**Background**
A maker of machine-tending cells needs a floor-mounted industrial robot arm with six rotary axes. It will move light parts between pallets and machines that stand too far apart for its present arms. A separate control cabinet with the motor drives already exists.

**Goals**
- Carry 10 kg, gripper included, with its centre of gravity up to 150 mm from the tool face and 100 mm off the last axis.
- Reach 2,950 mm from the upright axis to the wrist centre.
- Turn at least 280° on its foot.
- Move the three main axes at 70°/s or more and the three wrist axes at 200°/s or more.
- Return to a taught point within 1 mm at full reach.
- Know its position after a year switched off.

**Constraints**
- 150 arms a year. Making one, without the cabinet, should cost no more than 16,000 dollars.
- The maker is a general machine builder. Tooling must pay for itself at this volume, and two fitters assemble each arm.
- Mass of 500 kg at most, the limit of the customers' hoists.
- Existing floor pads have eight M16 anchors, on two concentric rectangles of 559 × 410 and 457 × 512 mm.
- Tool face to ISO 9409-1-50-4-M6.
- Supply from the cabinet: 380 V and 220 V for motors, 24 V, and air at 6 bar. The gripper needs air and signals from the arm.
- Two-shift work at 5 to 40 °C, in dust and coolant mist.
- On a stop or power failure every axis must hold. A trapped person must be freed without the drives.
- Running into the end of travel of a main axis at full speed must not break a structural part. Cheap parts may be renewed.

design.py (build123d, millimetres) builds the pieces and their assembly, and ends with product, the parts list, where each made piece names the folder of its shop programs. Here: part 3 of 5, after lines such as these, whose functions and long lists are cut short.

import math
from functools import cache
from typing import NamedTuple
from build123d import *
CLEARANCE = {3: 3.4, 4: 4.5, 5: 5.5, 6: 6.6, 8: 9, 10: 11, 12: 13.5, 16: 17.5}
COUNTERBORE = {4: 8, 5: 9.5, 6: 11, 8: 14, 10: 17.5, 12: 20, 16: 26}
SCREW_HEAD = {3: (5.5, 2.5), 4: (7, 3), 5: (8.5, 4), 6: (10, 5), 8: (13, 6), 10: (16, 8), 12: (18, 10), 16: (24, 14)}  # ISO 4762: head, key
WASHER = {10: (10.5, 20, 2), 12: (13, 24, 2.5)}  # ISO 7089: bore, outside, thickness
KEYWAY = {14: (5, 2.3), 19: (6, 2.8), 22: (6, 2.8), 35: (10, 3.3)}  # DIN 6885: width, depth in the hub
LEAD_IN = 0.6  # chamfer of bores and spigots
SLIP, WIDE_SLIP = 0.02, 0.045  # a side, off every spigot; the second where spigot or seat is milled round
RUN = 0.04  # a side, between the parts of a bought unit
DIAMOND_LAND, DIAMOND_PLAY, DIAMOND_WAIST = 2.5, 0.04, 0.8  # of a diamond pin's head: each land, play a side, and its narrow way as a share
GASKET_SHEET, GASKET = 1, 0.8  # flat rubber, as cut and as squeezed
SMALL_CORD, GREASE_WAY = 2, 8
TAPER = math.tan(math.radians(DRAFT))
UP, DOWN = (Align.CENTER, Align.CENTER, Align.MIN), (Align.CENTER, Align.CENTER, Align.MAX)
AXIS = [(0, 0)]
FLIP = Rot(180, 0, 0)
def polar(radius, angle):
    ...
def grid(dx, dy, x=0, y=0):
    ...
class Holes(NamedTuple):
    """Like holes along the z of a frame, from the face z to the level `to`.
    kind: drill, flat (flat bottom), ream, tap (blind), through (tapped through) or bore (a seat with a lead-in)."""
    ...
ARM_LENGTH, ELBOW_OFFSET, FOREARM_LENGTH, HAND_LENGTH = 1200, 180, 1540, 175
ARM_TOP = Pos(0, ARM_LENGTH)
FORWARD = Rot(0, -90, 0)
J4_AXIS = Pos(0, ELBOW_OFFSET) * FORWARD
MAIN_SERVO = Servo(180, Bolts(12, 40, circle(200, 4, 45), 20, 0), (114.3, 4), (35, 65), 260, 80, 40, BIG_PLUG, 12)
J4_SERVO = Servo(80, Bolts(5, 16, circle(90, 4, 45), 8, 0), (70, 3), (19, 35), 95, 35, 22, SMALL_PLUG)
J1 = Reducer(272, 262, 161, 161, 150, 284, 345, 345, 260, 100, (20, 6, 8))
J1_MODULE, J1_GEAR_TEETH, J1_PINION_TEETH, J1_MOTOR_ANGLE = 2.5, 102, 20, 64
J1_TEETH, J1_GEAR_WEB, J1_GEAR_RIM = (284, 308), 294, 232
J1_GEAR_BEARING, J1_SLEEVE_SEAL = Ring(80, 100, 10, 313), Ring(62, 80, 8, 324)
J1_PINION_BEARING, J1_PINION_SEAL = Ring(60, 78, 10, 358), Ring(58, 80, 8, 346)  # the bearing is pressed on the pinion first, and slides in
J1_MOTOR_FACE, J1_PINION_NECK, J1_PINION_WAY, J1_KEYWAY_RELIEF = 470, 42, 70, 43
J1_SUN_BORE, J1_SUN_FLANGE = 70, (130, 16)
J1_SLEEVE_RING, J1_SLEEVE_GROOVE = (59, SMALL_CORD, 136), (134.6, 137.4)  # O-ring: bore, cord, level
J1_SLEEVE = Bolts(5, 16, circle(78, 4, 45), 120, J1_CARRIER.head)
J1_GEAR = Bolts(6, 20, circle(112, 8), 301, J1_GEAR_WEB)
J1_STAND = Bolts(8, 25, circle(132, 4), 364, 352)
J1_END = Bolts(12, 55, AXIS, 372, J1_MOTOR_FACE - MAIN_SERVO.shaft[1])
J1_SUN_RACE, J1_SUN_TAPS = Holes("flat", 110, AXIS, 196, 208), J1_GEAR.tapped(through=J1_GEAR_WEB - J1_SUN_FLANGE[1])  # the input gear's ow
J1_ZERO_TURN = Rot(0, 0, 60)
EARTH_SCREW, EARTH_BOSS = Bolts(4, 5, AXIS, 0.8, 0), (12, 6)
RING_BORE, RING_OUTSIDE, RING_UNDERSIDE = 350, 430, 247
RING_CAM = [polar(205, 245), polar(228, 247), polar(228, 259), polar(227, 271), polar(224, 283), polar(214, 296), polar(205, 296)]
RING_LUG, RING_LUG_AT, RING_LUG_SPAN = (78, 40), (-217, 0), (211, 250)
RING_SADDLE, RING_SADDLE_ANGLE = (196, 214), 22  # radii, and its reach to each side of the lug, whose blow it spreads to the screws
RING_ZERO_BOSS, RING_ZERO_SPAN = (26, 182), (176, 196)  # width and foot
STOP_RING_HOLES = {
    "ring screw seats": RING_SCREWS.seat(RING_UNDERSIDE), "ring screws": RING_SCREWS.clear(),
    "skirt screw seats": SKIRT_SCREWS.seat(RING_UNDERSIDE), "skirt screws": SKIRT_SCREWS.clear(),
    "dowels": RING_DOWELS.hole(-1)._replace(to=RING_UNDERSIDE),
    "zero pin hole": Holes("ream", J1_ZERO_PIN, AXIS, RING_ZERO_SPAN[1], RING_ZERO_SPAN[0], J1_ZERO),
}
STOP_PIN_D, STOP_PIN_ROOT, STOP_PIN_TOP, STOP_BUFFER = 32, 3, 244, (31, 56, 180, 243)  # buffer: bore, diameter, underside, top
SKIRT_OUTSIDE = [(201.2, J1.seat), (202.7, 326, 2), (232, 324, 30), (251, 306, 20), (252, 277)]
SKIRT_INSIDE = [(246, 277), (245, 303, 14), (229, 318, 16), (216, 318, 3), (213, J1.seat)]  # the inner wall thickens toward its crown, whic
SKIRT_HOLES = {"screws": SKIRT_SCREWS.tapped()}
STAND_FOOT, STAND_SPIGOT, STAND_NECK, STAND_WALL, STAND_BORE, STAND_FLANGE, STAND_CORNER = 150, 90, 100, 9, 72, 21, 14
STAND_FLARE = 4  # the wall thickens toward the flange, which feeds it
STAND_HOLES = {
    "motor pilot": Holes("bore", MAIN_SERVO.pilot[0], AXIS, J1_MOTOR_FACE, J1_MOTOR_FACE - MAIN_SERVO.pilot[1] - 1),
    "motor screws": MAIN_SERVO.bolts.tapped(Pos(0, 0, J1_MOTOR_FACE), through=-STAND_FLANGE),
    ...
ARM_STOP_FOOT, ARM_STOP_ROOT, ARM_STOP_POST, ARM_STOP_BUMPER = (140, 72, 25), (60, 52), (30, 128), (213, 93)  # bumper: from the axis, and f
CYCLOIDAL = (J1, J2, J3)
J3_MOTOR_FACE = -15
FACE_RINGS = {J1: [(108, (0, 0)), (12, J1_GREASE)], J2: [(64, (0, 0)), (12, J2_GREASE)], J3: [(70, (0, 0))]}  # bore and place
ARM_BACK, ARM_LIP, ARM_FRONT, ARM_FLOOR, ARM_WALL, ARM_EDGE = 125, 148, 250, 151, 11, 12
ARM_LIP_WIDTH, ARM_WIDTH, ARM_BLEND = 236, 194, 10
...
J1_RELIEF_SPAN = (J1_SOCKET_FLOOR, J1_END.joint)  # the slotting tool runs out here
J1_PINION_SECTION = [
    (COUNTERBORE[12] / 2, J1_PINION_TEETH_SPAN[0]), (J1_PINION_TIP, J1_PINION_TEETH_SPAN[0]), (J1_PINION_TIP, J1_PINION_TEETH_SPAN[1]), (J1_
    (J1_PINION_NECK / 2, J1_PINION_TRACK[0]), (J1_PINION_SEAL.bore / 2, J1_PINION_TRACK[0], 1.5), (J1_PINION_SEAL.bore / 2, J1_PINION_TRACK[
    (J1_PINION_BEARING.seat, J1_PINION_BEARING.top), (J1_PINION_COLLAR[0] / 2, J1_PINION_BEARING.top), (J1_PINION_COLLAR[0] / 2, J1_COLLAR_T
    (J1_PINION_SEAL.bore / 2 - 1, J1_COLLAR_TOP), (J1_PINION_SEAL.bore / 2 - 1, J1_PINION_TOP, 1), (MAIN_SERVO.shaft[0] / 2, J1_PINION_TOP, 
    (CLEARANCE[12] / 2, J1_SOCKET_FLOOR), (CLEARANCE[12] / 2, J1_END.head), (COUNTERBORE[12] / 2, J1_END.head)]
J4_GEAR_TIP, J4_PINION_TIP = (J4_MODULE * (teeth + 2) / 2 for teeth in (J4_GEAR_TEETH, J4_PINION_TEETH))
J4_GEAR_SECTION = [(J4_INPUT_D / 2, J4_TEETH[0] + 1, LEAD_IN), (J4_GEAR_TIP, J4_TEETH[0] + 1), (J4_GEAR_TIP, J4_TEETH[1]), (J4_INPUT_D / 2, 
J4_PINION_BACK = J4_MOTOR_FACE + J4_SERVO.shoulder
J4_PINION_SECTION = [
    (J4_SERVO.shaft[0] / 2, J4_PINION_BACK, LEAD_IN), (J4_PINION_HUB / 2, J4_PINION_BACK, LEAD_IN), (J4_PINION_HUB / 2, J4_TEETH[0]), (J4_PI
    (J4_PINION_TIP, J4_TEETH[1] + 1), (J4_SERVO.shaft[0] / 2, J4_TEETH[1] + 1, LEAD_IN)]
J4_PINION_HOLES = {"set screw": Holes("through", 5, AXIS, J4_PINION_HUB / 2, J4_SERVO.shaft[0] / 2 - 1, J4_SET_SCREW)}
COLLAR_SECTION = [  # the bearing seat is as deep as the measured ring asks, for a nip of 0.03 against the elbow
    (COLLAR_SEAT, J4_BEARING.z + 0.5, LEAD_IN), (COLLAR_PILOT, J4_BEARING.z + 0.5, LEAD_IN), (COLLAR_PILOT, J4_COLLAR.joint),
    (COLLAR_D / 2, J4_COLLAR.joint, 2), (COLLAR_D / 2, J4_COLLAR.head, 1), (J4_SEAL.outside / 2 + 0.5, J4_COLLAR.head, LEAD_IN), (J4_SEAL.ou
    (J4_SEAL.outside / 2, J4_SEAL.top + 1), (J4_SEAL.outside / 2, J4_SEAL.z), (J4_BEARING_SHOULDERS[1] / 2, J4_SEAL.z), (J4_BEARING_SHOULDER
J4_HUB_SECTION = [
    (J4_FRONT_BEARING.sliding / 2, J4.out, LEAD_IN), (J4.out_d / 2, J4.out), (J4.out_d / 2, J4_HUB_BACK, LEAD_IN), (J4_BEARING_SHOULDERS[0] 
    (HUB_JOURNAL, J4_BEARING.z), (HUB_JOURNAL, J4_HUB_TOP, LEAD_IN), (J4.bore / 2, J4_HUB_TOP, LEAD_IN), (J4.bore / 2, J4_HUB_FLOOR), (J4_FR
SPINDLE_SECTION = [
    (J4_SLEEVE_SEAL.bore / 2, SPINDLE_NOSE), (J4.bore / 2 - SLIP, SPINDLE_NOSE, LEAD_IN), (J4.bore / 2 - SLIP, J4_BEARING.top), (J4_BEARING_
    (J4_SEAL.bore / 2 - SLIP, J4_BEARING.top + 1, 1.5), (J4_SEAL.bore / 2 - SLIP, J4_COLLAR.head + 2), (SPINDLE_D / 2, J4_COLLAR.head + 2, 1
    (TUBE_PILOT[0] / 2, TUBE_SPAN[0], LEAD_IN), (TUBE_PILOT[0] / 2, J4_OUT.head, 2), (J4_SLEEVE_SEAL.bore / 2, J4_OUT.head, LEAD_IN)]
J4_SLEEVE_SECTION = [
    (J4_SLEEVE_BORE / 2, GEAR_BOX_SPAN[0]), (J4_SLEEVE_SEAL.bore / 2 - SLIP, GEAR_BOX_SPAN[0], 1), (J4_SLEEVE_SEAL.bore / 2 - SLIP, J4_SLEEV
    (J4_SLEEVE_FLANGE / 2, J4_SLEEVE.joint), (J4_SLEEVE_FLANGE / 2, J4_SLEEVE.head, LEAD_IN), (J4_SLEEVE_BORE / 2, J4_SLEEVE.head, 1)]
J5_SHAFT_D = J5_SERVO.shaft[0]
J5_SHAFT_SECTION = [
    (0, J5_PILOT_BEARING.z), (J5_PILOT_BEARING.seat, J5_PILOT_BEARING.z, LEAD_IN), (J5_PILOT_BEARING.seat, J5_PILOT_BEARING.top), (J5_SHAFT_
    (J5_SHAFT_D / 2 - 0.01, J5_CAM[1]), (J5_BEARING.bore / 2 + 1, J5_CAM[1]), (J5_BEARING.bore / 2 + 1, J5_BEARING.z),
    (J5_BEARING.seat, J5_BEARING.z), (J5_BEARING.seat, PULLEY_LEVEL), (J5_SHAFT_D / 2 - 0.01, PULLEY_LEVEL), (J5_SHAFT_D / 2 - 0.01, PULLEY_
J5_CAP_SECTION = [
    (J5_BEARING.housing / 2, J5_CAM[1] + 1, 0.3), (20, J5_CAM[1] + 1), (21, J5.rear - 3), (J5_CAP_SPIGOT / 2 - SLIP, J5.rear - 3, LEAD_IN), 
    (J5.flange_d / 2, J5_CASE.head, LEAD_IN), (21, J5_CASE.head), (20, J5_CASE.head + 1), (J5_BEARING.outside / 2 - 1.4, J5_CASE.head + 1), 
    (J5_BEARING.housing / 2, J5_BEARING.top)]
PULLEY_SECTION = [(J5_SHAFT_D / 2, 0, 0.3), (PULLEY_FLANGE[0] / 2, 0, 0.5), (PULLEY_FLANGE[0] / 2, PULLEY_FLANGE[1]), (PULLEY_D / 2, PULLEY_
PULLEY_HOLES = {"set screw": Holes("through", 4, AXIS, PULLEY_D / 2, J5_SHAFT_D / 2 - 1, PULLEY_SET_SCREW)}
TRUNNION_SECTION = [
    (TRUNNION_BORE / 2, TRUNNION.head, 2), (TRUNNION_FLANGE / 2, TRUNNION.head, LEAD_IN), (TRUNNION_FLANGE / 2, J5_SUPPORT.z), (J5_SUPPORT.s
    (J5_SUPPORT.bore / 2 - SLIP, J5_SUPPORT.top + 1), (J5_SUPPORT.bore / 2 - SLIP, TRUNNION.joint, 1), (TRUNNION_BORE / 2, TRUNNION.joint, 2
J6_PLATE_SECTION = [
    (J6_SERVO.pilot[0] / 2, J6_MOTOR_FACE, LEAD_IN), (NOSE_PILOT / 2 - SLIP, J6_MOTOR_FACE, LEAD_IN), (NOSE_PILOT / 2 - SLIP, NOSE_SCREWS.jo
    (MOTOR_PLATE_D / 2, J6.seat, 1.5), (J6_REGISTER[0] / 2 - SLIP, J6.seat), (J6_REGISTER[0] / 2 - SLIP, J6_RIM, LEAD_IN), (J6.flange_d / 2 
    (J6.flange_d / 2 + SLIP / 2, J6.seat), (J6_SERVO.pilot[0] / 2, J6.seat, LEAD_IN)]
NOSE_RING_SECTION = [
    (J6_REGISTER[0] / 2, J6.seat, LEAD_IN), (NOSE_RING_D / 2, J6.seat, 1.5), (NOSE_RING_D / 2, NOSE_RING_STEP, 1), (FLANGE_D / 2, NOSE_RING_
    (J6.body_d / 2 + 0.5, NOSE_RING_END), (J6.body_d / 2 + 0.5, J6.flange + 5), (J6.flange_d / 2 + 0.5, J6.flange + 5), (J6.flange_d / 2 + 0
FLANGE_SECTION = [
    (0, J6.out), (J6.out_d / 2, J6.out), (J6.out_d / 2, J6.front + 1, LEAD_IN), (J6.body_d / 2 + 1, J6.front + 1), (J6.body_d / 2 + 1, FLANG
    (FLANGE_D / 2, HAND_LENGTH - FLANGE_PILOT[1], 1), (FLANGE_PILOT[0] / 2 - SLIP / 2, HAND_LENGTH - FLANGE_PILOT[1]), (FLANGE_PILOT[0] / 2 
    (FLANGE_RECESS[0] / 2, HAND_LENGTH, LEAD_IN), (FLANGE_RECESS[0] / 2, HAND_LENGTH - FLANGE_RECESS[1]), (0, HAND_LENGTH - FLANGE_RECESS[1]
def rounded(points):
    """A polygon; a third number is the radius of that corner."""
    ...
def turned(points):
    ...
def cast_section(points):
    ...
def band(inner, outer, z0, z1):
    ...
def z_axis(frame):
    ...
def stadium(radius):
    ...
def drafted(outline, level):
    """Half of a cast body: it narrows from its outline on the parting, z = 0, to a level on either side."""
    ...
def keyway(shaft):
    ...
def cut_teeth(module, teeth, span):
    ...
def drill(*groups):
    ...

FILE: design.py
@cache
def stop_ring_casting():
    with BuildPart() as casting:
        revolve(turned([(RING_BORE / 2, J1.seat), (RING_OUTSIDE / 2, J1.seat), (RING_OUTSIDE / 2 - 0.5, RING_UNDERSIDE), (RING_BORE / 2 + 0.5, RING_UNDERSIDE)]), Axis.Z)
        for side in (1, -1):
            extrude(Plane.XY.offset(J1.seat) * rounded([(x, side * y) for x, y in RING_CAM]), amount=RING_UNDERSIDE - J1.seat, taper=2)
        with BuildSketch(Plane.XY.offset(RING_LUG_SPAN[1])):
            with Locations(RING_LUG_AT):
                RectangleRounded(*RING_LUG, 5)
        extrude(amount=RING_LUG_SPAN[0] - RING_LUG_SPAN[1], taper=2)
        with BuildSketch(Plane.XY.offset(RING_UNDERSIDE)) as saddle:
            Circle(RING_SADDLE[1])
            Circle(RING_SADDLE[0], mode=Mode.SUBTRACT)
            add(rounded([(0, 0), *(polar(RING_OUTSIDE, 180 + way * RING_SADDLE_ANGLE) for way in (1, -1))]), mode=Mode.INTERSECT)
            fillet(saddle.vertices(), 3)
        extrude(amount=RING_LUG_SPAN[0] - RING_UNDERSIDE, taper=2)
        with BuildSketch(Plane.XY.offset(RING_UNDERSIDE)):
            with Locations(J1_ZERO_TURN * Pos(sum(RING_ZERO_SPAN) / 2, 0)):
                RectangleRounded(RING_ZERO_SPAN[1] - RING_ZERO_SPAN[0], RING_ZERO_BOSS[0], 3)
        extrude(amount=RING_ZERO_BOSS[1] - RING_UNDERSIDE, taper=2)
    return casting.part


def make_stop_ring():
    with BuildPart() as ring:
        add(stop_ring_casting())
        drill(*STOP_RING_HOLES.values())
    return ring.part


@cache
def skirt_casting():
    with BuildPart() as casting:
        revolve(cast_section(SKIRT_OUTSIDE + SKIRT_INSIDE), Axis.Z)
    return casting.part


def make_turret_skirt():
    with BuildPart() as skirt:
        add(skirt_casting())
        drill(*SKIRT_HOLES.values())
    return skirt.part


def motor_stand_inside():
    bore, room, ledge = STAND_BORE / 2, STAND_NECK / 2 - STAND_WALL, J1_PINION_BEARING.top - 4
    return [(bore, J1_PINION_SEAL.z), (bore, ledge), (room, ledge + 14, 6), (room, J1_MOTOR_FACE)]


@cache
def motor_stand_casting():
    foot, under, spigot, neck = J1_PINION_SEAL.z, J1_MOTOR_FACE - STAND_FLANGE, STAND_SPIGOT / 2 - SLIP, STAND_NECK / 2 + STAND_FLARE
    with BuildPart() as casting:
        revolve(cast_section([
            (0, foot), (spigot - LEAD_IN, foot), (spigot, foot + LEAD_IN), (spigot, J1_STAND.joint), (STAND_FOOT / 2, J1_STAND.joint),
            (STAND_FOOT / 2, J1_STAND.head + 2, 2), (STAND_NECK / 2, J1_STAND.head + 2, 6), (neck, under, 4), (neck + 7, under), (neck + 7, J1_MOTOR_FACE), (0, J1_MOTOR_FACE)]), Axis.Z)
        add(Pos(0, 0, J1_MOTOR_FACE) * drafted(rounded([(x, y, STAND_CORNER) for x, y in grid(MAIN_SERVO.size, MAIN_SERVO.size)]), -STAND_FLANGE))
        revolve(cast_section([(0, foot), *motor_stand_inside(), (0, J1_MOTOR_FACE)]), Axis.Z, mode=Mode.SUBTRACT)
    return casting.part


def make_j1_motor_stand():
    with BuildPart() as stand:
        add(motor_stand_casting())
        drill(*STAND_HOLES.values())
    return stand.part


def make_j1_cable_sleeve():
    with BuildPart() as sleeve:
        revolve(turned(J1_SLEEVE_SECTION), Axis.Z)
        revolve(band(J1_SLEEVE_RING[0] / 2, J1_SLEEVE_SEAL.bore, *J1_SLEEVE_GROOVE), Axis.Z, mode=Mode.SUBTRACT)
        drill(J1_SLEEVE.clear())
    return sleeve.part


def make_j1_centre_gear():
    with BuildPart() as gear:
        revolve(turned(J1_GEAR_SECTION), Axis.Z)
        drill(J1_GEAR.seat(J1_TEETH[1]), J1_GEAR.clear())
        cut_teeth(J1_MODULE, J1_GEAR_TEETH, J1_TEETH)
    return gear.part


def make_j1_pinion():
    with BuildPart() as pinion:
        revolve(turned(J1_PINION_SECTION), Axis.Z)
        revolve(band(CLEARANCE[J1_END.size] / 2, J1_KEYWAY_RELIEF / 2, *J1_RELIEF_SPAN), Axis.Z, mode=Mode.SUBTRACT)
        extrude(Plane.XY.offset(J1_END.joint) * keyway(MAIN_SERVO.shaft[0]), amount=J1_PINION_TOP - J1_END.joint, mode=Mode.SUBTRACT)
        cut_teeth(J1_MODULE, J1_PINION_TEETH, J1_PINION_TEETH_SPAN)
    return pinion.part


# ================================================================ Upper arm
def arm_outline():
    with BuildSketch() as outline:
        SlotCenterPoint((0, ARM_LENGTH / 2), (0, 0), ARM_LIP_WIDTH)
        Circle(LOW_LIP_D / 2)
        add([rounded(LOW_LUG), ARM_TOP * rounded(TOP_LUG)])
        corners = [v for v in outline.vertices() if abs(math.hypot(v.X, v.Y) - LOW_LIP_D / 2) < 0.01 or (abs(v.X + 112) < 5 and abs(v.Y - ARM_LENGTH) < 40)]
        fillet(corners, 12)
    return outline.sketch


@cache
def arm_skin():
    root, crown = ARM_WIDTH / 2, ARM_WIDTH / 2 - (ARM_FRONT - ARM_LIP) * TAPER
    with BuildSketch(Plane.YZ) as side:
        with BuildLine():
            low, top = ThreePointArc(*LOW_SLOPE), ThreePointArc(*TOP_SLOPE)
            Line(low @ 1, top @ 0)
            Polyline(top @ 1, (TOP_SLOPE[2][0], ARM_BACK), (LOW_SLOPE[0][0], ARM_BACK), low @ 0)
        make_face()
    with BuildPart() as beam:
        half = [(root + ARM_BLEND + 1, ARM_LIP - 5), (root + ARM_BLEND + 1, ARM_LIP), (root, ARM_LIP, ARM_BLEND), (crown, ARM_FRONT, ARM_EDGE)]
        extrude(Plane.XZ * rounded(half + [(-x, *rest) for x, *rest in half[::-1]]), amount=-ARM_LENGTH)
        for place, d in ((Location(), LOW_HUB_D), (ARM_TOP, TOP_HUB_D)):
            hub = [(0, ARM_LIP - 5), (d / 2 + 4, ARM_LIP - 5), (d / 2 + 4, ARM_LIP), (d / 2, ARM_LIP, 3.5), (d / 2 - root + crown, ARM_FRONT + 1), (0, ARM_FRONT + 1)]
            revolve(place * Rot(0, 0, 90) * cast_section(hub), z_axis(place))
        extrude(side.sketch, amount=LOW_LIP_D, both=True, mode=Mode.INTERSECT)
    with BuildPart() as lip:
        extrude(Plane.XY.offset(ARM_BACK) * arm_outline(), amount=ARM_LIP - ARM_BACK, taper=2)
        fillet(lip.edges().group_by(Axis.Z)[-1], 2)
    with BuildPart() as recesses:
        with BuildSketch(Plane.XY.offset(ARM_FLOOR)):
            Circle(LOW_RECESS_D / 2)
            with Locations((0, ARM_LENGTH - TOP_RECESS_DROP / 2)):
                SlotCenterToCenter(TOP_RECESS_DROP, TOP_RECESS_D, rotation=90)
        extrude(amount=ARM_FRONT - ARM_FLOOR + 1, taper=-1.5)
        fillet(recesses.edges().group_by(Axis.Z)[0], 6)
    with BuildPart() as skin:
        add([lip.part, beam.part])
        add(recesses.part, mode=Mode.SUBTRACT)
    return skin.part

@cache
def arm_room():
    with BuildPart() as room:
        with BuildSketch(Plane.XZ.offset(-ARM_ROOM_SPAN[0])):
            with Locations((0, (ARM_BACK + ARM_FRONT) / 2)):
                RectangleRounded(ARM_WIDTH - 2 * ARM_WALL - 2, ARM_FRONT - ARM_BACK - 2 * ARM_WALL, 8)
        extrude(amount=ARM_ROOM_SPAN[0] - ARM_ROOM_SPAN[1])
        with BuildSketch(Plane.XY.offset(ARM_BACK)):
            Circle(LOW_RECESS_D / 2 + ARM_WALL + 3)
            with Locations((0, ARM_LENGTH - TOP_RECESS_DROP)):
                Circle(TOP_RECESS_D / 2 + ARM_WALL + 3)
        extrude(amount=ARM_FRONT - ARM_BACK, mode=Mode.SUBTRACT)
        for low, high in STOP_PADS:
            with Locations((0, (low + high) / 2, ARM_BACK)):
                Box(ARM_WIDTH, high - low, STOP_PAD_THICKNESS, align=UP, mode=Mode.SUBTRACT)
        with Locations(ARM_EARTH):
            Cylinder(EARTH_BOSS[0] / 2, EARTH_BOSS[1], align=DOWN, mode=Mode.SUBTRACT)
        with BuildSketch(*(Plane(place) for place in ARM_PORTS)):
            RectangleRounded(*PORT_SIZE, 20)
        extrude(amount=-ARM_WALL - GASKET)
    return room.part


def make_upper_arm():
    with BuildPart() as arm:
        add(arm_skin())
        add(arm_room(), mode=Mode.SUBTRACT)
        drill(*UPPER_ARM_HOLES.values())
    return arm.part


def make_arm_stop():
    foot, post = ARM_STOP_FOOT[0] / 2, ARM_STOP_POST[0] / 2
    right = [(foot, 0), (foot, ARM_STOP_FOOT[2]), (ARM_STOP_ROOT[0] / 2, ARM_STOP_FOOT[2], 11), (post, ARM_STOP_ROOT[1], 20), (post, ARM_STOP_POST[1], 2)]
    with BuildPart() as stop:
        extrude(Plane.XZ * rounded(right + [(-x, *rest) for x, *rest in right[::-1]]), amount=ARM_STOP_FOOT[1] / 2, both=True)
        drill(*ARM_STOP_HOLES.values())
    return stop.part


def make_elbow_stop():
    with BuildPart() as stop:
        extrude(Plane.XY.offset(ELBOW_STOP_TOP) * rounded(ELBOW_STOP_OUTLINE), amount=ARM_BACK - ELBOW_STOP_TOP)
        drill(*ELBOW_STOP_HOLES.values())
    return stop.part


def make_port_cover():
    with BuildPart() as cover:
        with BuildSketch():
            RectangleRounded(*PORT_COVER, 10)
            Circle(ENTRY_HOLE / 2, mode=Mode.SUBTRACT)
        extrude(amount=PORT_SHEET)
        drill(PORT_SCREWS.clear())
    return cover.part


def make_port_gasket():
    with BuildPart() as gasket:
        with BuildSketch():
            RectangleRounded(*PORT_COVER, 10)
            RectangleRounded(*PORT_SIZE, 20, mode=Mode.SUBTRACT)
        extrude(amount=-GASKET_SHEET)
        drill(PORT_SCREWS.clear(to=-GASKET_SHEET))
    return gasket.part


# ================================================================ Elbow and J4 drive
def drafted_body(outline, near):
    """From the elbow's middle plane to its far face and to a near one, with the curved edges of both rounded."""
    with BuildPart() as body:
        add([drafted(outline, level) for level in (ELBOW_FAR, near)])
        fillet([edge for edge in body.edges().filter_by(GeomType.CIRCLE) if abs(edge.center().Z) > 1], ELBOW_EDGE)
    return body.part


@cache
def elbow_casting():
    scoop = rounded([(-GEAR_BOX_SPAN[0], SHROUD_TOP), (ELBOW_D, SHROUD_TOP), (ELBOW_D, ELBOW_D), (-GEAR_BOX_SPAN[0], ELBOW_D)])
    with BuildSketch() as belly:
        with BuildLine():
            arc = ThreePointArc(*BELLY)
            Polyline(arc @ 1, (-GEAR_BOX_SPAN[0], ELBOW_OFFSET - 30), (0, 0), arc @ 0)
        make_face()
    with BuildSketch() as outline:
        with BuildLine():
            drum = CenterArc((0, 0), ELBOW_D / 2, *ELBOW_ARC)
            TangentArc(drum @ 1, ELBOW_CREST, tangent=drum % 1)
            TangentArc(drum @ 0, ELBOW_THROAT, tangent=-(drum % 0))
            Polyline(ELBOW_CREST, (ELBOW_THROAT[0] + 22, ELBOW_OFFSET + 20), ELBOW_THROAT)
        make_face()
    with BuildPart() as body:
        add(drafted_body(outline.sketch, ELBOW_NEAR))
        split(bisect_by=Plane(CREST_FACET), keep=Keep.BOTTOM)
        add(drafted_body(belly.sketch, BELLY_NEAR))
        with BuildPart(mode=Mode.SUBTRACT):
            with BuildSketch(Plane.XY.offset(ELBOW_FAR)):
                add(scoop)
                Circle(ELBOW_D / 2 - 2, mode=Mode.SUBTRACT)
            extrude(amount=ELBOW_FIN - ELBOW_FAR)
            with Locations((*ELBOW_ANVIL_AT, ELBOW_STOP_TOP - 2)):
                Cylinder(ELBOW_ANVIL_D / 2, ELBOW_FIN, align=UP, mode=Mode.SUBTRACT)
        with BuildSketch(Plane.XY.offset(ELBOW_FAR)):
            add([scoop, rounded(BELLY_ROOM)])
            Circle(SHROUD_ROOM_D / 2)
        extrude(amount=SHROUD_FLOOR - ELBOW_FAR, mode=Mode.SUBTRACT)
        with Locations((0, 0, J3_MOTOR_FACE)):
            Cylinder(J3_MOTOR_BOSS / 2, SHROUD_FLOOR - J3_MOTOR_FACE, align=UP)
    with BuildPart() as casting:
        add(body.part)
        extrude(Plane(J4_AXIS).offset(GEAR_BOX_SPAN[0]) * rounded(GEAR_BOX), amount=GEAR_BOX_SPAN[1] - GEAR_BOX_SPAN[0])
        revolve(J4_AXIS * cast_section(ELBOW_BOSS), z_axis(J4_AXIS))
        with BuildSketch(Plane(J4_AXIS * J4_PINION_AT).offset(GEAR_BOX_SPAN[0])):
            RectangleRounded(MOTOR_LOBE, MOTOR_LOBE, 18)
        extrude(amount=MOTOR_LOBE_FRONT - GEAR_BOX_SPAN[0])
        extrude(j4_motor_pad(), amount=GEAR_BOX_SPAN[0] - J4_MOTOR_FACE)
        with BuildSketch(Plane(PAD_TOPS)):
            with Locations(*((-x, 0) for x in ELBOW_PADS)):
                SlotOverall(*ELBOW_PAD[:2], rotation=90)
        extrude(amount=-30, taper=-8)
        add(drafted(rounded(ELBOW_LUG), ELBOW_LUG_FACE))
        with BuildSketch(Plane(ELBOW_CLAMP)):
            RectangleRounded(*CLAMP_PAD[:2], 6)
        extrude(amount=-CLAMP_PAD[2])
        with BuildSketch(Plane.XY.offset(ELBOW_FIN)):
            add(rounded(THROAT_POCKET))
            Circle(ELBOW_D / 2 - 2, mode=Mode.SUBTRACT)
        extrude(amount=GEAR_BOX_FAR - ELBOW_FIN, mode=Mode.SUBTRACT)
        revolve(cast_section(J3_ROOM), Axis.Z, mode=Mode.SUBTRACT)
        revolve(J4_AXIS * cast_section(J4_ROOM), z_axis(J4_AXIS), mode=Mode.SUBTRACT)
        with Locations(J4_AXIS * J4_PINION_AT * Pos(0, 0, J4_MOTOR_FACE)):
            Cylinder(J4_PINION_TIP + 3, J4_TEETH[1] + 4 - J4_MOTOR_FACE, align=UP, mode=Mode.SUBTRACT)
    return casting.part


def j4_motor_pad():
    return J4_AXIS * J4_PINION_AT * Pos(0, 0, J4_MOTOR_FACE) * rounded([(x, y, 8) for x, y in grid(J4_MOTOR_PAD - 2, J4_MOTOR_PAD)])


def make_elbow_housing():
    with BuildPart() as elbow:
        add(elbow_casting())
        drill(*ELBOW_HOLES.values())
    return elbow.part


def make_j4_gear():
    with BuildPart() as gear:
        revolve(turned(J4_GEAR_SECTION), Axis.Z)
        drill(J4_GEAR.seat(J4_TEETH[0] + 1), J4_GEAR.clear())
        cut_teeth(J4_MODULE, J4_GEAR_TEETH, J4_TEETH)
    return gear.part


def make_j4_pinion():
    with BuildPart() as pinion:
        revolve(turned(J4_PINION_SECTION), Axis.Z)
        extrude(Plane.XY.offset(J4_PINION_BACK) * keyway(J4_SERVO.shaft[0]), amount=J4_SERVO.shaft[1], mode=Mode.SUBTRACT)
        drill(*J4_PINION_HOLES.values())
        cut_teeth(J4_MODULE, J4_PINION_TEETH, (J4_TEETH[0], J4_TEETH[1] + 1))
    return pinion.part


def make_j4_collar():
    with BuildPart() as collar:
        revolve(turned(COLLAR_SECTION), Axis.Z)
        drill(*COLLAR_HOLES.values())
    return collar.part


def make_j4_hub():
    with BuildPart() as hub:
        revolve(turned(J4_HUB_SECTION), Axis.Z)
        drill(*J4_HUB_HOLES.values())
    return hub.part


def make_j4_spindle():
    with BuildPart() as spindle:
        revolve(turned(SPINDLE_SECTION), Axis.Z)
        drill(*SPINDLE_HOLES.values())
    return spindle.part


def make_j4_cable_sleeve():
    with BuildPart() as sleeve:
        revolve(turned(J4_SLEEVE_SECTION), Axis.Z)
        drill(J4_SLEEVE.clear())
    return sleeve.part


# ================================================================ Forearm
def tube_end_inside(web):
    """The cored way through a tube end, from the weld spigot back to the pilot, or to the web in it."""
    inner = TUBE_D / 2 - TUBE_WALL - 6
    return [(inner, END_LENGTH + TUBE_SPIGOT), (inner + 4, END_LENGTH - 20, 20), (inner + 4, END_FLANGE + 14, 12), (END_BORE / 2, END_FLANGE - 6, 6), (END_BORE / 2, web - TUBE_PILOT[1])]


def weld_bevel(radius):
    """From the land that the tube butts on, out to a radius."""
    land = TUBE_D / 2 - TUBE_WALL + WELD_LAND
    return [(land, END_LENGTH), (radius, END_LENGTH - (radius - land) * math.tan(math.radians(WELD_BEVEL)))]


@cache
def tube_end_skin(flange_d):
    with BuildPart() as rib:
        for z, reach, width in ((END_FLANGE, flange_d / 2 - 1.5, RIB_ROOT), (RIB_END, TUBE_D / 2 + 2.5, RIB_TIP)):
            with BuildSketch(Plane.XY.offset(z)):
                with Locations((reach - 14, 0)):
                    RectangleRounded(28, width, 2)
        loft()
    with BuildPart() as skin:
        revolve(turned([(0, 0), (flange_d / 2, 0), (flange_d / 2 - 0.5, END_FLANGE), (TUBE_D / 2 + END_DRAFT - 0.3, END_FLANGE), (TUBE_D / 2 - 0.35, END_LENGTH), (0, END_LENGTH)]), Axis.Z)
        with PolarLocations(0, RIBS):
            add(rib.part)
    return skin.part


def tube_end(flange_d, holes, web=0):
    pilot, spigot = TUBE_PILOT[0] / 2 - WIDE_SLIP, TUBE_D / 2 - TUBE_WALL - TUBE_PLAY
    with BuildPart() as end:
        add(tube_end_skin(flange_d))
        revolve(turned([*weld_bevel(TUBE_D / 2), (TUBE_D / 2, END_LENGTH)]), Axis.Z, mode=Mode.SUBTRACT)
        revolve(turned([(0, -TUBE_PILOT[1]), (pilot, -TUBE_PILOT[1], LEAD_IN), (pilot, 0), (0, 0)]), Axis.Z)
        revolve(turned([(0, END_LENGTH), (spigot, END_LENGTH), (spigot, END_LENGTH + TUBE_SPIGOT, 1), (0, END_LENGTH + TUBE_SPIGOT)]), Axis.Z)
        revolve(cast_section([(0, END_LENGTH + TUBE_SPIGOT), *tube_end_inside(web), (0, web - TUBE_PILOT[1])]), Axis.Z, mode=Mode.SUBTRACT)
        drill(*holes.values())
    return end.part


def make_rear_tube_end():
    return tube_end(REAR_END_D, REAR_END_HOLES)


def make_front_tube_end():
    return tube_end(FRONT_END_D, FRONT_END_HOLES, END_WEB)


def make_forearm_tube():
    with BuildPart() as tube:
        revolve(band(TUBE_D / 2 - TUBE_WALL, TUBE_D / 2, 0, TUBE_SPAN[1] - TUBE_SPAN[0] - 2 * END_LENGTH), Axis.Z)
    return tube.part


# ================================================================ Wrist
def fork_ledges():
    with BuildSketch(Plane.XY.offset(J5_MOTOR_FACE)) as ledges:
        with Locations(*((J5_MOTOR_AT, y) for _, y in J5_PLATE.at[1:3])):
            SlotOverall(*FORK_LEDGE)
    return ledges.sketch


@cache
def fork_casting():
    inner = FORK_R - FORK_WALL - TAPER * (FORK_SIDE - FORK_TROUGH)
    throat = [(-2 * FORK_R, -FORK_GAP), (FORK_THROAT - FORK_GUSSET, -FORK_GAP, 5), (FORK_THROAT, FORK_GUSSET - FORK_GAP, 5)]
    with BuildPart() as casting:
        add([drafted(stadium(FORK_R + TAPER * FORK_SIDE), level) for level in (FORK_SIDE, -FORK_SIDE)])
        extrude(Plane.XZ * rounded(throat + [(x, -z, *radius) for x, z, *radius in throat[::-1]]), amount=2 * FORK_R, both=True, mode=Mode.SUBTRACT)
        revolve(Rot(0, 90, 0) * cast_section(FORK_ROOT), Axis.X)
        with BuildSketch(Plane.XZ.offset(1 - FORK_R)):
            with Locations((J5_MOTOR_AT, 0)):
                RectangleRounded(*TOP_PAD[:2], 5)
        extrude(amount=-TOP_PAD[2] - 1, taper=15)
        for side in (Location(), FLIP):
            add(side * Pos(0, 0, FORK_SIDE) * drafted(stadium(FORK_R - FORK_WALL), FORK_TROUGH - FORK_SIDE), mode=Mode.SUBTRACT)
        with BuildSketch(Plane.XY.offset(-FORK_TROUGH)):
            add(stadium(inner))
            split(bisect_by=Plane.YZ.offset(FORK_THROAT + FORK_WALL))
        extrude(amount=FORK_TROUGH + FORK_MOTOR_WALL, mode=Mode.SUBTRACT)
        extrude(fork_ledges(), amount=FORK_TROUGH - J5_MOTOR_FACE)
        with Locations((J5_MOTOR_AT, 0, FORK_MOTOR_WALL)):
            Box(*FORK_WINDOW, FORK_SIDE, align=UP, mode=Mode.SUBTRACT)
        with BuildSketch(Plane.XZ):
            with Locations((J5_MOTOR_AT, 0)):
                RectangleRounded(*TOP_WINDOW, 3)
        extrude(amount=-FORK_R - TOP_PAD[2], mode=Mode.SUBTRACT)
        with Locations(FORK_FLANGE):
            Cylinder(FORK_ROOT_BORE / 2, FORK_END - FORK_CENTRES, align=DOWN, mode=Mode.SUBTRACT)
        Cylinder(J5_SEAL.bore / 2 + 2, 2 * FORK_SIDE, mode=Mode.SUBTRACT)
    return casting.part


def make_wrist_fork():
    with BuildPart() as fork:
        add(fork_casting())
        drill(*FORK_HOLES.values())
    return fork.part


@cache
def cover_skin():
    with BuildPart() as skin:
        extrude(stadium(FORK_R), amount=COVER_RIM, taper=3)
        extrude(skin.faces().sort_by(Axis.Z)[-1], amount=COVER_HEIGHT - COVER_RIM, taper=math.degrees(math.atan2(COVER_SLOPE, COVER_HEIGHT - COVER_RIM)))
        fillet(skin.edges().group_by(Axis.Z)[-1], 30)
        fillet(skin.edges().filter_by_position(Axis.Z, COVER_RIM - 0.1, COVER_RIM + 0.1), 5)
    return skin.part


@cache
def cover_room():
    with BuildPart() as room:
        extrude(stadium(FORK_R - FORK_WALL), amount=COVER_RIM, taper=3)
        extrude(room.faces().sort_by(Axis.Z)[-1], amount=COVER_HEIGHT - COVER_WALL - COVER_RIM, taper=64)
        boss = revolve(turned([(0, 0), (COVER_SCALLOP / 2 + 3, 0, 2), (COVER_SCALLOP / 2 + 3, COVER_HEIGHT), (0, COVER_HEIGHT)]), Axis.Z, mode=Mode.PRIVATE)
        with Locations(*COVER_SCREWS.at):
            add(boss, mode=Mode.SUBTRACT)
    return room.part


def make_fork_cover():
    with BuildPart() as cover:
        add(cover_skin())
        add(cover_room(), mode=Mode.SUBTRACT)
        drill(*COVER_HOLES.values())
    return cover.part


def make_cover_gasket():
    with BuildPart() as gasket:
        extrude(stadium(FORK_R) - stadium(FORK_R - FORK_WALL), amount=-GASKET_SHEET)
        drill(COVER_SCREWS.clear(to=-GASKET_SHEET))
    return gasket.part


def make_j5_motor_plate():
    with BuildPart() as plate:
        with BuildSketch(Plane.XY.offset(J5_MOTOR_FACE)):
            with Locations((J5_MOTOR_AT, 0)):
                RectangleRounded(*J5_PLATE_SIZE[:2], 8)
            with Locations(*J5_PLATE.at):
                SlotCenterToCenter(J5_PLATE_TRAVEL, CLEARANCE[J5_PLATE.size], mode=Mode.SUBTRACT)
        extrude(amount=J5_PLATE_SIZE[2])
        drill(*J5_PLATE_HOLES.values())
    return plate.part


def make_j5_input_shaft():
    with BuildPart() as shaft:
        revolve(turned(J5_SHAFT_SECTION), Axis.Z)
        for clip in (CAM_CLIP, SHAFT_CLIP):
            revolve(band(clip.groove / 2, clip.seat, *clip.span), Axis.Z, mode=Mode.SUBTRACT)
        with BuildSketch(Plane.YZ.offset(KEY_FLOOR)):
            with Locations(*((0, z) for z in SHAFT_KEYS)):
                SlotOverall(*SHAFT_KEY[:2], rotation=90)
        extrude(amount=SHAFT_KEY[2], mode=Mode.SUBTRACT)
    return shaft.part


def make_j5_bearing_cap():
    with BuildPart() as cap:
        revolve(turned(J5_CAP_SECTION), Axis.Z)
        revolve(band(J5_BEARING.bore / 2, CAP_CLIP.groove / 2, *CAP_CLIP.span), Axis.Z, mode=Mode.SUBTRACT)
        drill(J5_CASE.clear(to=J5.rear))
    return cap.part


def make_j5_trunnion():
    with BuildPart() as trunnion:
        revolve(turned(TRUNNION_SECTION), Axis.Z)
        drill(TRUNNION.clear())
    return trunnion.part


@cache
def tilt_housing_skin():
    """With the sides still unfaced."""
    edge = FORK_R - 1.5
    with BuildPart() as skin:
        revolve(turned([(0, -BARREL_HALF), (edge, -BARREL_HALF), (FORK_R, 0), (edge, BARREL_HALF), (0, BARREL_HALF)]), Axis.Z)
        revolve(FORWARD * cast_section([(0, 30), (NOSE_D / 2 - 9, 30), (NOSE_D / 2, 45, 20), (NOSE_D / 2, NOSE_SCREWS.joint - 6, 20), (NOSE_D / 2 - 2, NOSE_SCREWS.joint), (0, NOSE_SCREWS.joint)]), Axis.X)
    return skin.part


@cache
def tilt_housing_room():
    radius, half = BARREL_ROOM[0] / 2, BARREL_ROOM[1]
    with BuildPart() as room:
        revolve(cast_section([(0, -NOSE_D / 2), (BARREL_PORT / 2, -NOSE_D / 2), (BARREL_PORT / 2, -half), (radius, -half, 6), (radius, half, 6), (0, half)]), Axis.Z)
        revolve(FORWARD * cast_section([(0, NOSE_ROOM[1]), (half - 6, NOSE_ROOM[1]), (NOSE_ROOM[0] / 2, NOSE_ROOM[1] + 20), (NOSE_ROOM[0] / 2, NOSE_SCREWS.joint), (0, NOSE_SCREWS.joint)]), Axis.X)
    return room.part


def make_tilt_housing():
    with BuildPart() as housing:
        add(tilt_housing_skin())
        add(tilt_housing_room(), mode=Mode.SUBTRACT)
        with Locations(Pos(0, 0, BARREL_HALF), FLIP * Pos(0, 0, BARREL_HALF)):
            Box(2 * NOSE_FLAT, 2 * NOSE_FLAT, NOSE_D, align=UP, mode=Mode.SUBTRACT)
        drill(*TILT_HOUSING_HOLES.values())
    return housing.part


def make_j6_motor_plate():
    with BuildPart() as plate:
        revolve(turned(J6_PLATE_SECTION), Axis.Z)
        drill(*J6_PLATE_HOLES.values())
    return plate.part


def make_nose_ring():
    with BuildPart() as ring:
        revolve(turned(NOSE_RING_SECTION), Axis.Z)
        drill(*NOSE_RING_HOLES.values())
    return ring.part


def make_tool_flange():
    with BuildPart() as flange:
        revolve(turned(FLANGE_SECTION), Axis.Z)
        drill(*FLANGE_HOLES.values())
    return flange.part

# ================================================================ Bought parts, to their catalogue sizes
@cache
def make_socket_screw(size, length):
    (head, key), tip = SCREW_HEAD[size], min(0.12 * size, 0.6)
    with BuildPart() as screw:
        revolve(turned([(0, -length), (size / 2, -length, tip), (size / 2, 0), (head / 2, 0), (head / 2, size, 0.1 * size), (0, size)]), Axis.Z)
        with BuildSketch(Plane.XY.offset(size)):
            RegularPolygon(key / 2, 6, major_radius=False)
        extrude(amount=-0.55 * size, mode=Mode.SUBTRACT)
    return screw.part


@cache
def make_set_screw(size, length):
    with BuildPart() as screw:
        revolve(turned([(0, -length), (size / 2, -length, min(0.12 * size, 0.6)), (size / 2, 0), (0, 0)]), Axis.Z)
        with BuildSketch():
            RegularPolygon(size / 4, 6, major_radius=False)
        extrude(amount=-0.4 * size, mode=Mode.SUBTRACT)
    return screw.part


@cache
def make_dowel(d, length):
    with BuildPart() as dowel:
        revolve(turned([(0, 0), (d / 2, 0, 0.6), (d / 2, length, 0.6), (0, length)]), Axis.Z)
    return dowel.part


@cache
def make_diamond_pin(d, length):
    """Its round shank lies below z = 0. Its head bears on two lands along y, and is free along x."""
    head, land = d / 2 - DIAMOND_PLAY, DIAMOND_LAND / 2
    waist = DIAMOND_WAIST * head
    tip = math.sqrt(head**2 - land**2) / (1 - land / waist)
    with BuildPart() as pin:
        revolve(turned([(0, -length / 2), (d / 2, -length / 2, LEAD_IN), (d / 2, 0), (head, 0), (head, length / 2, LEAD_IN), (0, length / 2)]), Axis.Z)
        with BuildSketch():
            Circle(d)
            add(rounded([(waist, 0), (0, tip), (-waist, 0), (0, -tip)]), mode=Mode.SUBTRACT)
        extrude(amount=length / 2, mode=Mode.SUBTRACT)
    return pin.part


@cache
def make_washer(size):
    bore, outside, thick = WASHER[size]
    with BuildPart() as washer:
        revolve(band(bore / 2, outside / 2, 0, thick), Axis.Z)
    return washer.part


def make_key():
    with BuildPart() as key:
        with BuildSketch(Plane.YZ):
            SlotOverall(*SHAFT_KEY[:2], rotation=90)
        extrude(amount=SHAFT_KEY[2])
    return key.part


def raceway(bearing, play=0.0):
    """The outside of an inner ring, from z = 0 up; the balls in its groove keep the two rings together."""
    section = 0.16 * (bearing.outside - bearing.bore)
    rim, middle = bearing.bore / 2 + section + play, bearing.width / 2
    return [(rim, 0.3), (rim, middle - section / 2), (rim - section / 4, middle), (rim, middle + section / 2), (rim, bearing.width - 0.3)]


def make_inner_ring(bearing):
    race = raceway(bearing)
    with BuildPart() as ring:
        revolve(turned([(bearing.bore / 2, 0, 0.3), (race[0][0], 0), *race[1:-1], (race[0][0], bearing.width), (bearing.bore / 2, bearing.width, 0.3)]), Axis.Z)
    return ring.part


def make_outer_ring(bearing):
    """With balls and shields."""
    race, width = raceway(bearing, RUN), bearing.width
    rim = (bearing.outside + bearing.bore) / 2 - raceway(bearing)[0][0]
    with BuildPart() as ring:
        revolve(turned([(rim, 0.3), (rim, 0), (bearing.outside / 2, 0, 0.3), (bearing.outside / 2, width, 0.3), (rim, width), (rim, width - 0.3), *race[::-1]]), Axis.Z)
    return ring.part


def make_shaft_seal(seal):
    lip, outside, width = seal.bore / 2, seal.outside / 2 + 0.1, seal.width  # the rubber jacket is oversize
    with BuildPart() as ring:
        revolve(turned([(lip + 1, 0), (outside, 0, 0.4), (outside, width, 0.4), (outside - 1.5, width), (outside - 1.5, 1.5), (lip + 2.5, 1.5), (lip + 2.5, width - 1), (lip + 0.8, width - 1),
                        (lip - 0.1, width - 2.5), (lip + 1, width - 4.5)]), Axis.Z)
    return ring.part


def make_o_ring(bore, cord):
    with BuildPart() as ring:
        Torus((bore + cord) / 2, cord / 2)
    return ring.part


def rotor_section(servo, play=0.0):
    """Shaft, front journal, magnets, brake disc and encoder stub; with play, the room that they turn in."""
    shaft, flange, back = servo.shaft[0] / 2, servo.bolts.head, servo.stator + servo.brake
    core, disc, middle = 0.26 * servo.size, 0.32 * servo.size, servo.stator + servo.brake / 3
    steps = [(shaft + 3, -servo.shoulder), (core, flange + 8 - play), (shaft, servo.stator - 14 + play), (disc, middle - play), (shaft, middle + 5 + play), (0, back + servo.encoder / 2 + play)]
    points = [(0, -servo.shoulder)]
    for (radius, z), (_, top) in zip(steps, steps[1:]):
        points += [(radius + play, z), (radius + play, top)]
    return points + [(0, steps[-1][1])]


def servo_body(servo):
    with BuildSketch() as body:
        RectangleRounded(servo.size, servo.size, 1)
        with GridLocations(servo.size, servo.size, 2, 2):
            Circle(servo.size / 4, mode=Mode.SUBTRACT)
    return body.sketch


def add_socket(servo, place):
    thread, body, _, engagement = servo.plug
    with Locations(place):
        Cylinder(body / 2, 3 if servo.rear_sockets else 0.25 * servo.size, align=DOWN)
        Cylinder(thread / 2, engagement, align=UP)


@cache
def make_servo_stator(servo):
    with BuildPart() as stator:
        extrude(servo_body(servo), amount=servo.stator)
        with BuildSketch():
            RectangleRounded(servo.size, servo.size, 0.08 * servo.size)
        extrude(amount=servo.bolts.head)
        revolve(turned([(0, 0), (0, -servo.pilot[1]), (servo.pilot[0] / 2 - SLIP, -servo.pilot[1], 0.5), (servo.pilot[0] / 2 - SLIP, 0)]), Axis.Z)
        revolve(turned(rotor_section(servo, RUN)), Axis.Z, mode=Mode.SUBTRACT)
        drill(servo.bolts.clear())
    return stator.part


@cache
def make_servo_brake(servo):
    with BuildPart() as brake:
        extrude(Plane.XY.offset(servo.stator) * servo_body(servo), amount=servo.brake)
        if not servo.rear_sockets:
            add_socket(servo, servo.sockets()[0])
        revolve(turned(rotor_section(servo, RUN)), Axis.Z, mode=Mode.SUBTRACT)
    return brake.part


@cache
def make_servo_encoder(servo):
    back, cap = servo.stator + servo.brake, 0.39 * servo.size
    with BuildPart() as encoder:
        revolve(cast_section([(0, back), (cap, back), (cap, back + servo.encoder, 0.03 * servo.size), (0, back + servo.encoder)]), Axis.Z)
        for place in servo.sockets()[0 if servo.rear_sockets else 1:]:
            add_socket(servo, place)
        revolve(turned(rotor_section(servo, RUN)), Axis.Z, mode=Mode.SUBTRACT)
    return encoder.part


def end_tap(servo):
    return Holes("tap", servo.end_tap, AXIS, -servo.shaft[1], 2.4 * servo.end_tap - servo.shaft[1])


@cache
def make_servo_rotor(servo):
    (d, length), (width, depth) = servo.shaft, KEYWAY[servo.shaft[0]]
    with BuildPart() as rotor:
        revolve(turned(rotor_section(servo)), Axis.Z)
        revolve(turned([(0, -length), (d / 2 - 0.01, -length, LEAD_IN), (d / 2 - 0.01, -servo.shoulder), (0, -servo.shoulder)]), Axis.Z)
        with BuildSketch(Plane.YZ):
            with Locations((0, 2 - 0.65 * length)):
                SlotOverall(0.6 * length, width - 0.02, rotation=90)
        extrude(amount=d / 2 + depth - 0.3)
        if servo.end_tap:
            drill(end_tap(servo))
    return rotor.part


@cache
def make_plug(plug):
    """A right-angle circular plug with a keyed insert and a coupling nut."""
    thread, body, height, engagement = plug
    with BuildPart() as shell:
        revolve(cast_section([(0, 0), (body / 2, 0), (body / 2, height, body / 8), (0, height)]), Axis.Z)
        with BuildSketch(Plane.YZ):
            with Locations((0, plug_outlet(plug)[2])):
                Circle(body / 3)
        extrude(amount=plug_outlet(plug)[0])
        Cylinder(thread / 2, engagement + 1.5, align=UP, mode=Mode.SUBTRACT)
    return shell.part


def plug_outlet(plug):
    return 1.1 * plug[1], 0, 0.65 * plug[2]


def races(unit):
    """Where the main bearings start: a cycloidal unit has an angular contact pair, a strain wave unit one crossed roller ring, a component set none."""
    if not unit.bearing:
        return []
    width = unit.bearing[0]
    first = unit.front - unit.way * (width + (18 if unit in CYCLOIDAL else 4))
    levels = [first, unit.rear + unit.way * 10][:2 if unit in CYCLOIDAL else 1]
    return [min(z, z + unit.way * width) for z in levels]


def race_section(unit, z, play=0.0):
    width, inward, outward = unit.bearing
    return band(unit.out_d / 2 - inward - play, unit.out_d / 2 + outward, z - play, z + width + play)


def pilot_ring(unit):
    """The O-ring on a reducer's pilot: bore, cord, level."""
    cord = 3 if unit in CYCLOIDAL else 2
    return round(unit.pilot_d - 1.6 * cord), cord, (unit.rear + unit.seat) / 2


def face_rings(unit):
    """The O-rings in a cycloidal reducer's output face, round its bore and its grease port, so that no screw hole is wetted: bore, cord, level, place."""
    return [(bore, SMALL_CORD, unit.out - unit.way * 0.6, at) for bore, at in FACE_RINGS[unit]]


@cache
def make_main_bearing(unit):
    with BuildPart() as bearing:
        revolve(race_section(unit, 0), Axis.Z)
    return bearing.part


def reducer_case(unit, *holes):
    inside = unit.out_d / 2 + 0.5
    with BuildPart() as case:
        revolve(band(inside, unit.flange_d / 2, unit.rear if unit.seat == unit.rear else unit.seat, unit.flange), Axis.Z)
        if unit.front != unit.flange:
            revolve(turned([(inside, unit.flange), (unit.body_d / 2 - SLIP, unit.flange), (unit.body_d / 2 - SLIP, unit.front, 1), (inside, unit.front)]), Axis.Z)
        if unit.seat != unit.rear:
            revolve(turned([(inside, unit.rear), (unit.pilot_d / 2 - unit.play, unit.rear, 1), (unit.pilot_d / 2 - unit.play, unit.seat), (inside, unit.seat)]), Axis.Z)
            bore, cord, z = pilot_ring(unit)
            revolve(band(bore / 2, unit.pilot_d, z - 0.68 * cord, z + 0.68 * cord), Axis.Z, mode=Mode.SUBTRACT)
        for z in races(unit):
            revolve(race_section(unit, z), Axis.Z, mode=Mode.SUBTRACT)
        drill(*holes)
    return case.part


def cycloidal_carrier(unit, port, *holes):
    """Output flange and hold flange, with the crankshafts and lobed discs between them undrawn."""
    with BuildPart() as carrier:
        revolve(turned([(unit.bore / 2, unit.rear + 4 * unit.way), (unit.out_d / 2 - SLIP, unit.rear + 4 * unit.way), (unit.out_d / 2 - SLIP, unit.out, LEAD_IN), (unit.bore / 2, unit.out)]), Axis.Z)
        for z in races(unit):
            revolve(race_section(unit, z, RUN), Axis.Z, mode=Mode.SUBTRACT)
        for bore, cord, _, at in face_rings(unit):
            revolve(Pos(*at) * band(bore / 2, bore / 2 + 1.35 * cord, unit.out - unit.way * 0.8 * cord, unit.out), z_axis(Pos(*at)), mode=Mode.SUBTRACT)
        drill(Holes("drill", GREASE_WAY, [port], unit.out, unit.rear), *holes)
    return carrier.part


def input_gear(unit, servo, face, seal, end):
    """The reducer's loose input gear, with its teeth undrawn. It is screwed to the motor's shaft, and goes in and out with the motor through the seal."""
    stem, tip = seal.bore / 2, unit.out - 20
    with BuildPart() as gear:
        revolve(turned([
            (servo.shaft[0] / 2, face + servo.shoulder, LEAD_IN), (stem, face + servo.shoulder, LEAD_IN), (stem, tip, 2), (COUNTERBORE[end.size] / 2, tip), (COUNTERBORE[end.size] / 2, end.head),
            (CLEARANCE[end.size] / 2, end.head), (CLEARANCE[end.size] / 2, end.joint + 1), (servo.shaft[0] / 2, end.joint + 1)]), Axis.Z)
        extrude(Plane.XY.offset(face) * keyway(servo.shaft[0]), amount=servo.shaft[1], mode=Mode.SUBTRACT)
    return gear.part


def flexspline(unit, hub, *holes):
    """Output hub and flexible cup."""
    outside, mouth = unit.out_d / 2 - unit.play, unit.rear + unit.way * (4 if unit is J5 else 1)
    with BuildPart() as cup:
        revolve(turned([(unit.bore / 2, unit.out), (outside, unit.out, 0.5), (outside, mouth), (outside - 1, mouth), (outside - 1, hub), (unit.bore / 2, hub)]), Axis.Z)
        for z in races(unit):
            revolve(band(outside - unit.bearing[1] - 1.5, outside, hub, z + (unit.bearing[0] + 1 if unit.way < 0 else -1)), Axis.Z)
            revolve(race_section(unit, z, RUN), Axis.Z, mode=Mode.SUBTRACT)
        drill(*holes)
    return cup.part


def wave_generator(unit, span, end=None):
    with BuildPart() as cam:
        hub, rim = unit.out_d / 2 - unit.bearing[1] - 2, span[::unit.way][0]
        revolve(band(J5_SHAFT_D / 2, hub, *span), Axis.Z)
        revolve(band(hub, unit.out_d / 2 - 1 - SLIP - RUN, rim, rim + unit.way * 6), Axis.Z)
        extrude(Plane.XY.offset(span[0]) * keyway(J5_SHAFT_D), amount=span[1] - span[0], mode=Mode.SUBTRACT)
        if end:
            revolve(band(CLEARANCE[end.size] / 2, hub, end.joint, end.head), Axis.Z)
    return cam.part


def make_j1_sun():
    """The hollow input gear of the J1 reducer."""
    outside, flange = J1.bore / 2 - RUN, J1_GEAR_WEB - J1_SUN_FLANGE[1]
    race, low, high = J1_SUN_RACE.d / 2 - RUN, J1_SUN_RACE.z + RUN, J1_SUN_RACE.to - RUN
    with BuildPart() as sun:
        revolve(turned([
            (J1_SUN_BORE / 2, low), (race, low), (race, high), (outside, high), (outside, flange), (J1_SUN_FLANGE[0] / 2, flange),
            (J1_SUN_FLANGE[0] / 2, J1_GEAR_WEB), (J1_GEAR_BEARING.bore / 2 - 0.01, J1_GEAR_WEB), (J1_GEAR_BEARING.bore / 2 - 0.01, J1_GEAR_BEARING.z), (J1_GEAR_BEARING.seat, J1_GEAR_BEARING.z),
            (J1_GEAR_BEARING.seat, J1_GEAR_BEARING.top, LEAD_IN), (J1_SUN_BORE / 2, J1_GEAR_BEARING.top)]), Axis.Z)
        drill(J1_SUN_TAPS)
    return sun.part


def make_j4_wave_generator():
    """On a hollow shaft with a journal at each end and a flange for the gear."""
    shaft, flange, cam = J4_INPUT_D / 2 - SLIP, J4_TEETH[1] + J4_INPUT_FLANGE[1], J4.out_d / 2 - 1 - J4.play - RUN
    rear, front, neck = J4_REAR_BEARING, J4_FRONT_BEARING, J4.bore / 2 - 1.5
    with BuildPart() as generator:
        revolve(turned([
            (J4_INPUT_BORE / 2, rear.z), (rear.seat, rear.z, LEAD_IN), (rear.seat, rear.top), (shaft, rear.top, 0.3), (shaft, J4_TEETH[1]), (J4_INPUT_FLANGE[0] / 2, J4_TEETH[1]),
            (J4_INPUT_FLANGE[0] / 2, flange), (shaft, flange), (shaft, J4.rear + 3), (cam, J4.rear + 3), (cam, J4.rear + 17), (neck, J4.rear + 17), (neck, front.z),
            (front.seat, front.z), (front.seat, front.top, LEAD_IN), (J4_INPUT_BORE / 2, front.top)]), Axis.Z)
        drill(J4_INPUT_TAPS)
    return generator.part


def make_pulley():
    width, depth, tip = PULLEY_GROOVE
    with BuildPart() as pulley:
        revolve(turned(PULLEY_SECTION), Axis.Z)
        with BuildSketch(Plane.XY.offset(PULLEY_FLANGE[1]), mode=Mode.PRIVATE) as teeth:
            Circle(PULLEY_D / 2)
            with PolarLocations(PULLEY_D / 2 - depth + width, PULLEY_TEETH):
                SlotCenterToCenter(width, width, mode=Mode.SUBTRACT)
            fillet([corner for corner in teeth.vertices() if math.hypot(corner.X, corner.Y) > PULLEY_D / 2 - 0.01], tip)
        extrude(Pos(0, 0, PULLEY_FLANGE[1]) * Face(Wire.make_circle(PULLEY_D), [teeth.sketch_local.face().outer_wire()]), amount=PULLEY_WIDTH, dir=(0, 0, 1), mode=Mode.SUBTRACT)
        extrude(keyway(J5_SHAFT_D), amount=PULLEY_WIDTH, mode=Mode.SUBTRACT)
        drill(*PULLEY_HOLES.values())
    return pulley.part


def make_belt():
    with BuildPart() as belt:
        with BuildSketch():
            SlotCenterPoint((J5_MOTOR_AT / 2, 0), (0, 0), PULLEY_D + 2 * BELT_BACK)
            SlotCenterPoint((J5_MOTOR_AT / 2, 0), (0, 0), PULLEY_D, mode=Mode.SUBTRACT)
        extrude(amount=BELT_WIDTH / 2, both=True)
    return belt.part


@cache
def make_bumper(size):
    with BuildPart() as bumper:
        revolve(cast_section([(0, -size.length), (size.stud / 2, -size.length), (size.stud / 2, 0), (size.d / 2, 0), (size.d / 2, size.high, 3), (0, size.high)]), Axis.Z)
    return bumper.part


def make_stop_buffer():
    bore, d, low, high = STOP_BUFFER
    with BuildPart() as buffer:
        revolve(turned([(bore / 2, low, 1), (d / 2, low, 2), (d / 2, high, 2), (bore / 2, high, 1)]), Axis.Z)
    return buffer.part


def lead_holes(leads, z, to, frame=Location()):
    return [Holes("drill", d, [(ENTRY_SPREAD * x, ENTRY_SPREAD * y)], z, to, frame) for d, (x, y) in leads.values()]


def conduit_socket(z):
    return band(CONDUIT_D / 2, CONDUIT_SOCKET[0] / 2, z, z + CONDUIT_SOCKET[1])


def make_entry_plate(leads, sheet, conduit=False):
    """A round rubber plate that is pressed into a sheet, and grips and seals each cable in a hole of its own."""
    (lip, thick), groove = ENTRY_LIP, ENTRY_HOLE / 2 + 0.2
    with BuildPart() as plate:
        revolve(turned([(0, -thick), (lip / 2, -thick, 1), (lip / 2, 0), (groove, 0), (groove, sheet), (lip / 2, sheet), (lip / 2, sheet + thick, 1), (0, sheet + thick)]), Axis.Z)
        if conduit:
            revolve(conduit_socket(sheet + thick), Axis.Z)
        drill(*lead_holes(leads, -thick, sheet + thick))
    return plate.part


def make_liner(leads, conduit=False):
    """A split rubber block with a hole for each cable; as a cuff it takes the end of a conduit too."""
    (width, high), half = CLAMP_ROOM, LINER_LENGTH / 2
    with BuildPart() as liner:
        flank, top = (width + LINER_SQUEEZE) / 2, high + LINER_SQUEEZE
        extrude(Plane.XZ * rounded([(-flank, 0), (flank, 0), (flank, top, 4), (-flank, top, 4)]), amount=half, both=True)
        if conduit:
            revolve(CLAMPED * conduit_socket(half), z_axis(CLAMPED))
            side, crown = width / 2 + CUFF_COLLAR, high + CUFF_COLLAR
            for level in (CLAMP_WIDTH / 2, -half):
                extrude(Plane.XZ.offset(level) * rounded([(-side, 0), (side, 0), (side, crown, 6), (-side, crown, 6)]), amount=half - CLAMP_WIDTH / 2)
        drill(*lead_holes(leads, -half, half, CLAMPED * FLIP))
    return liner.part
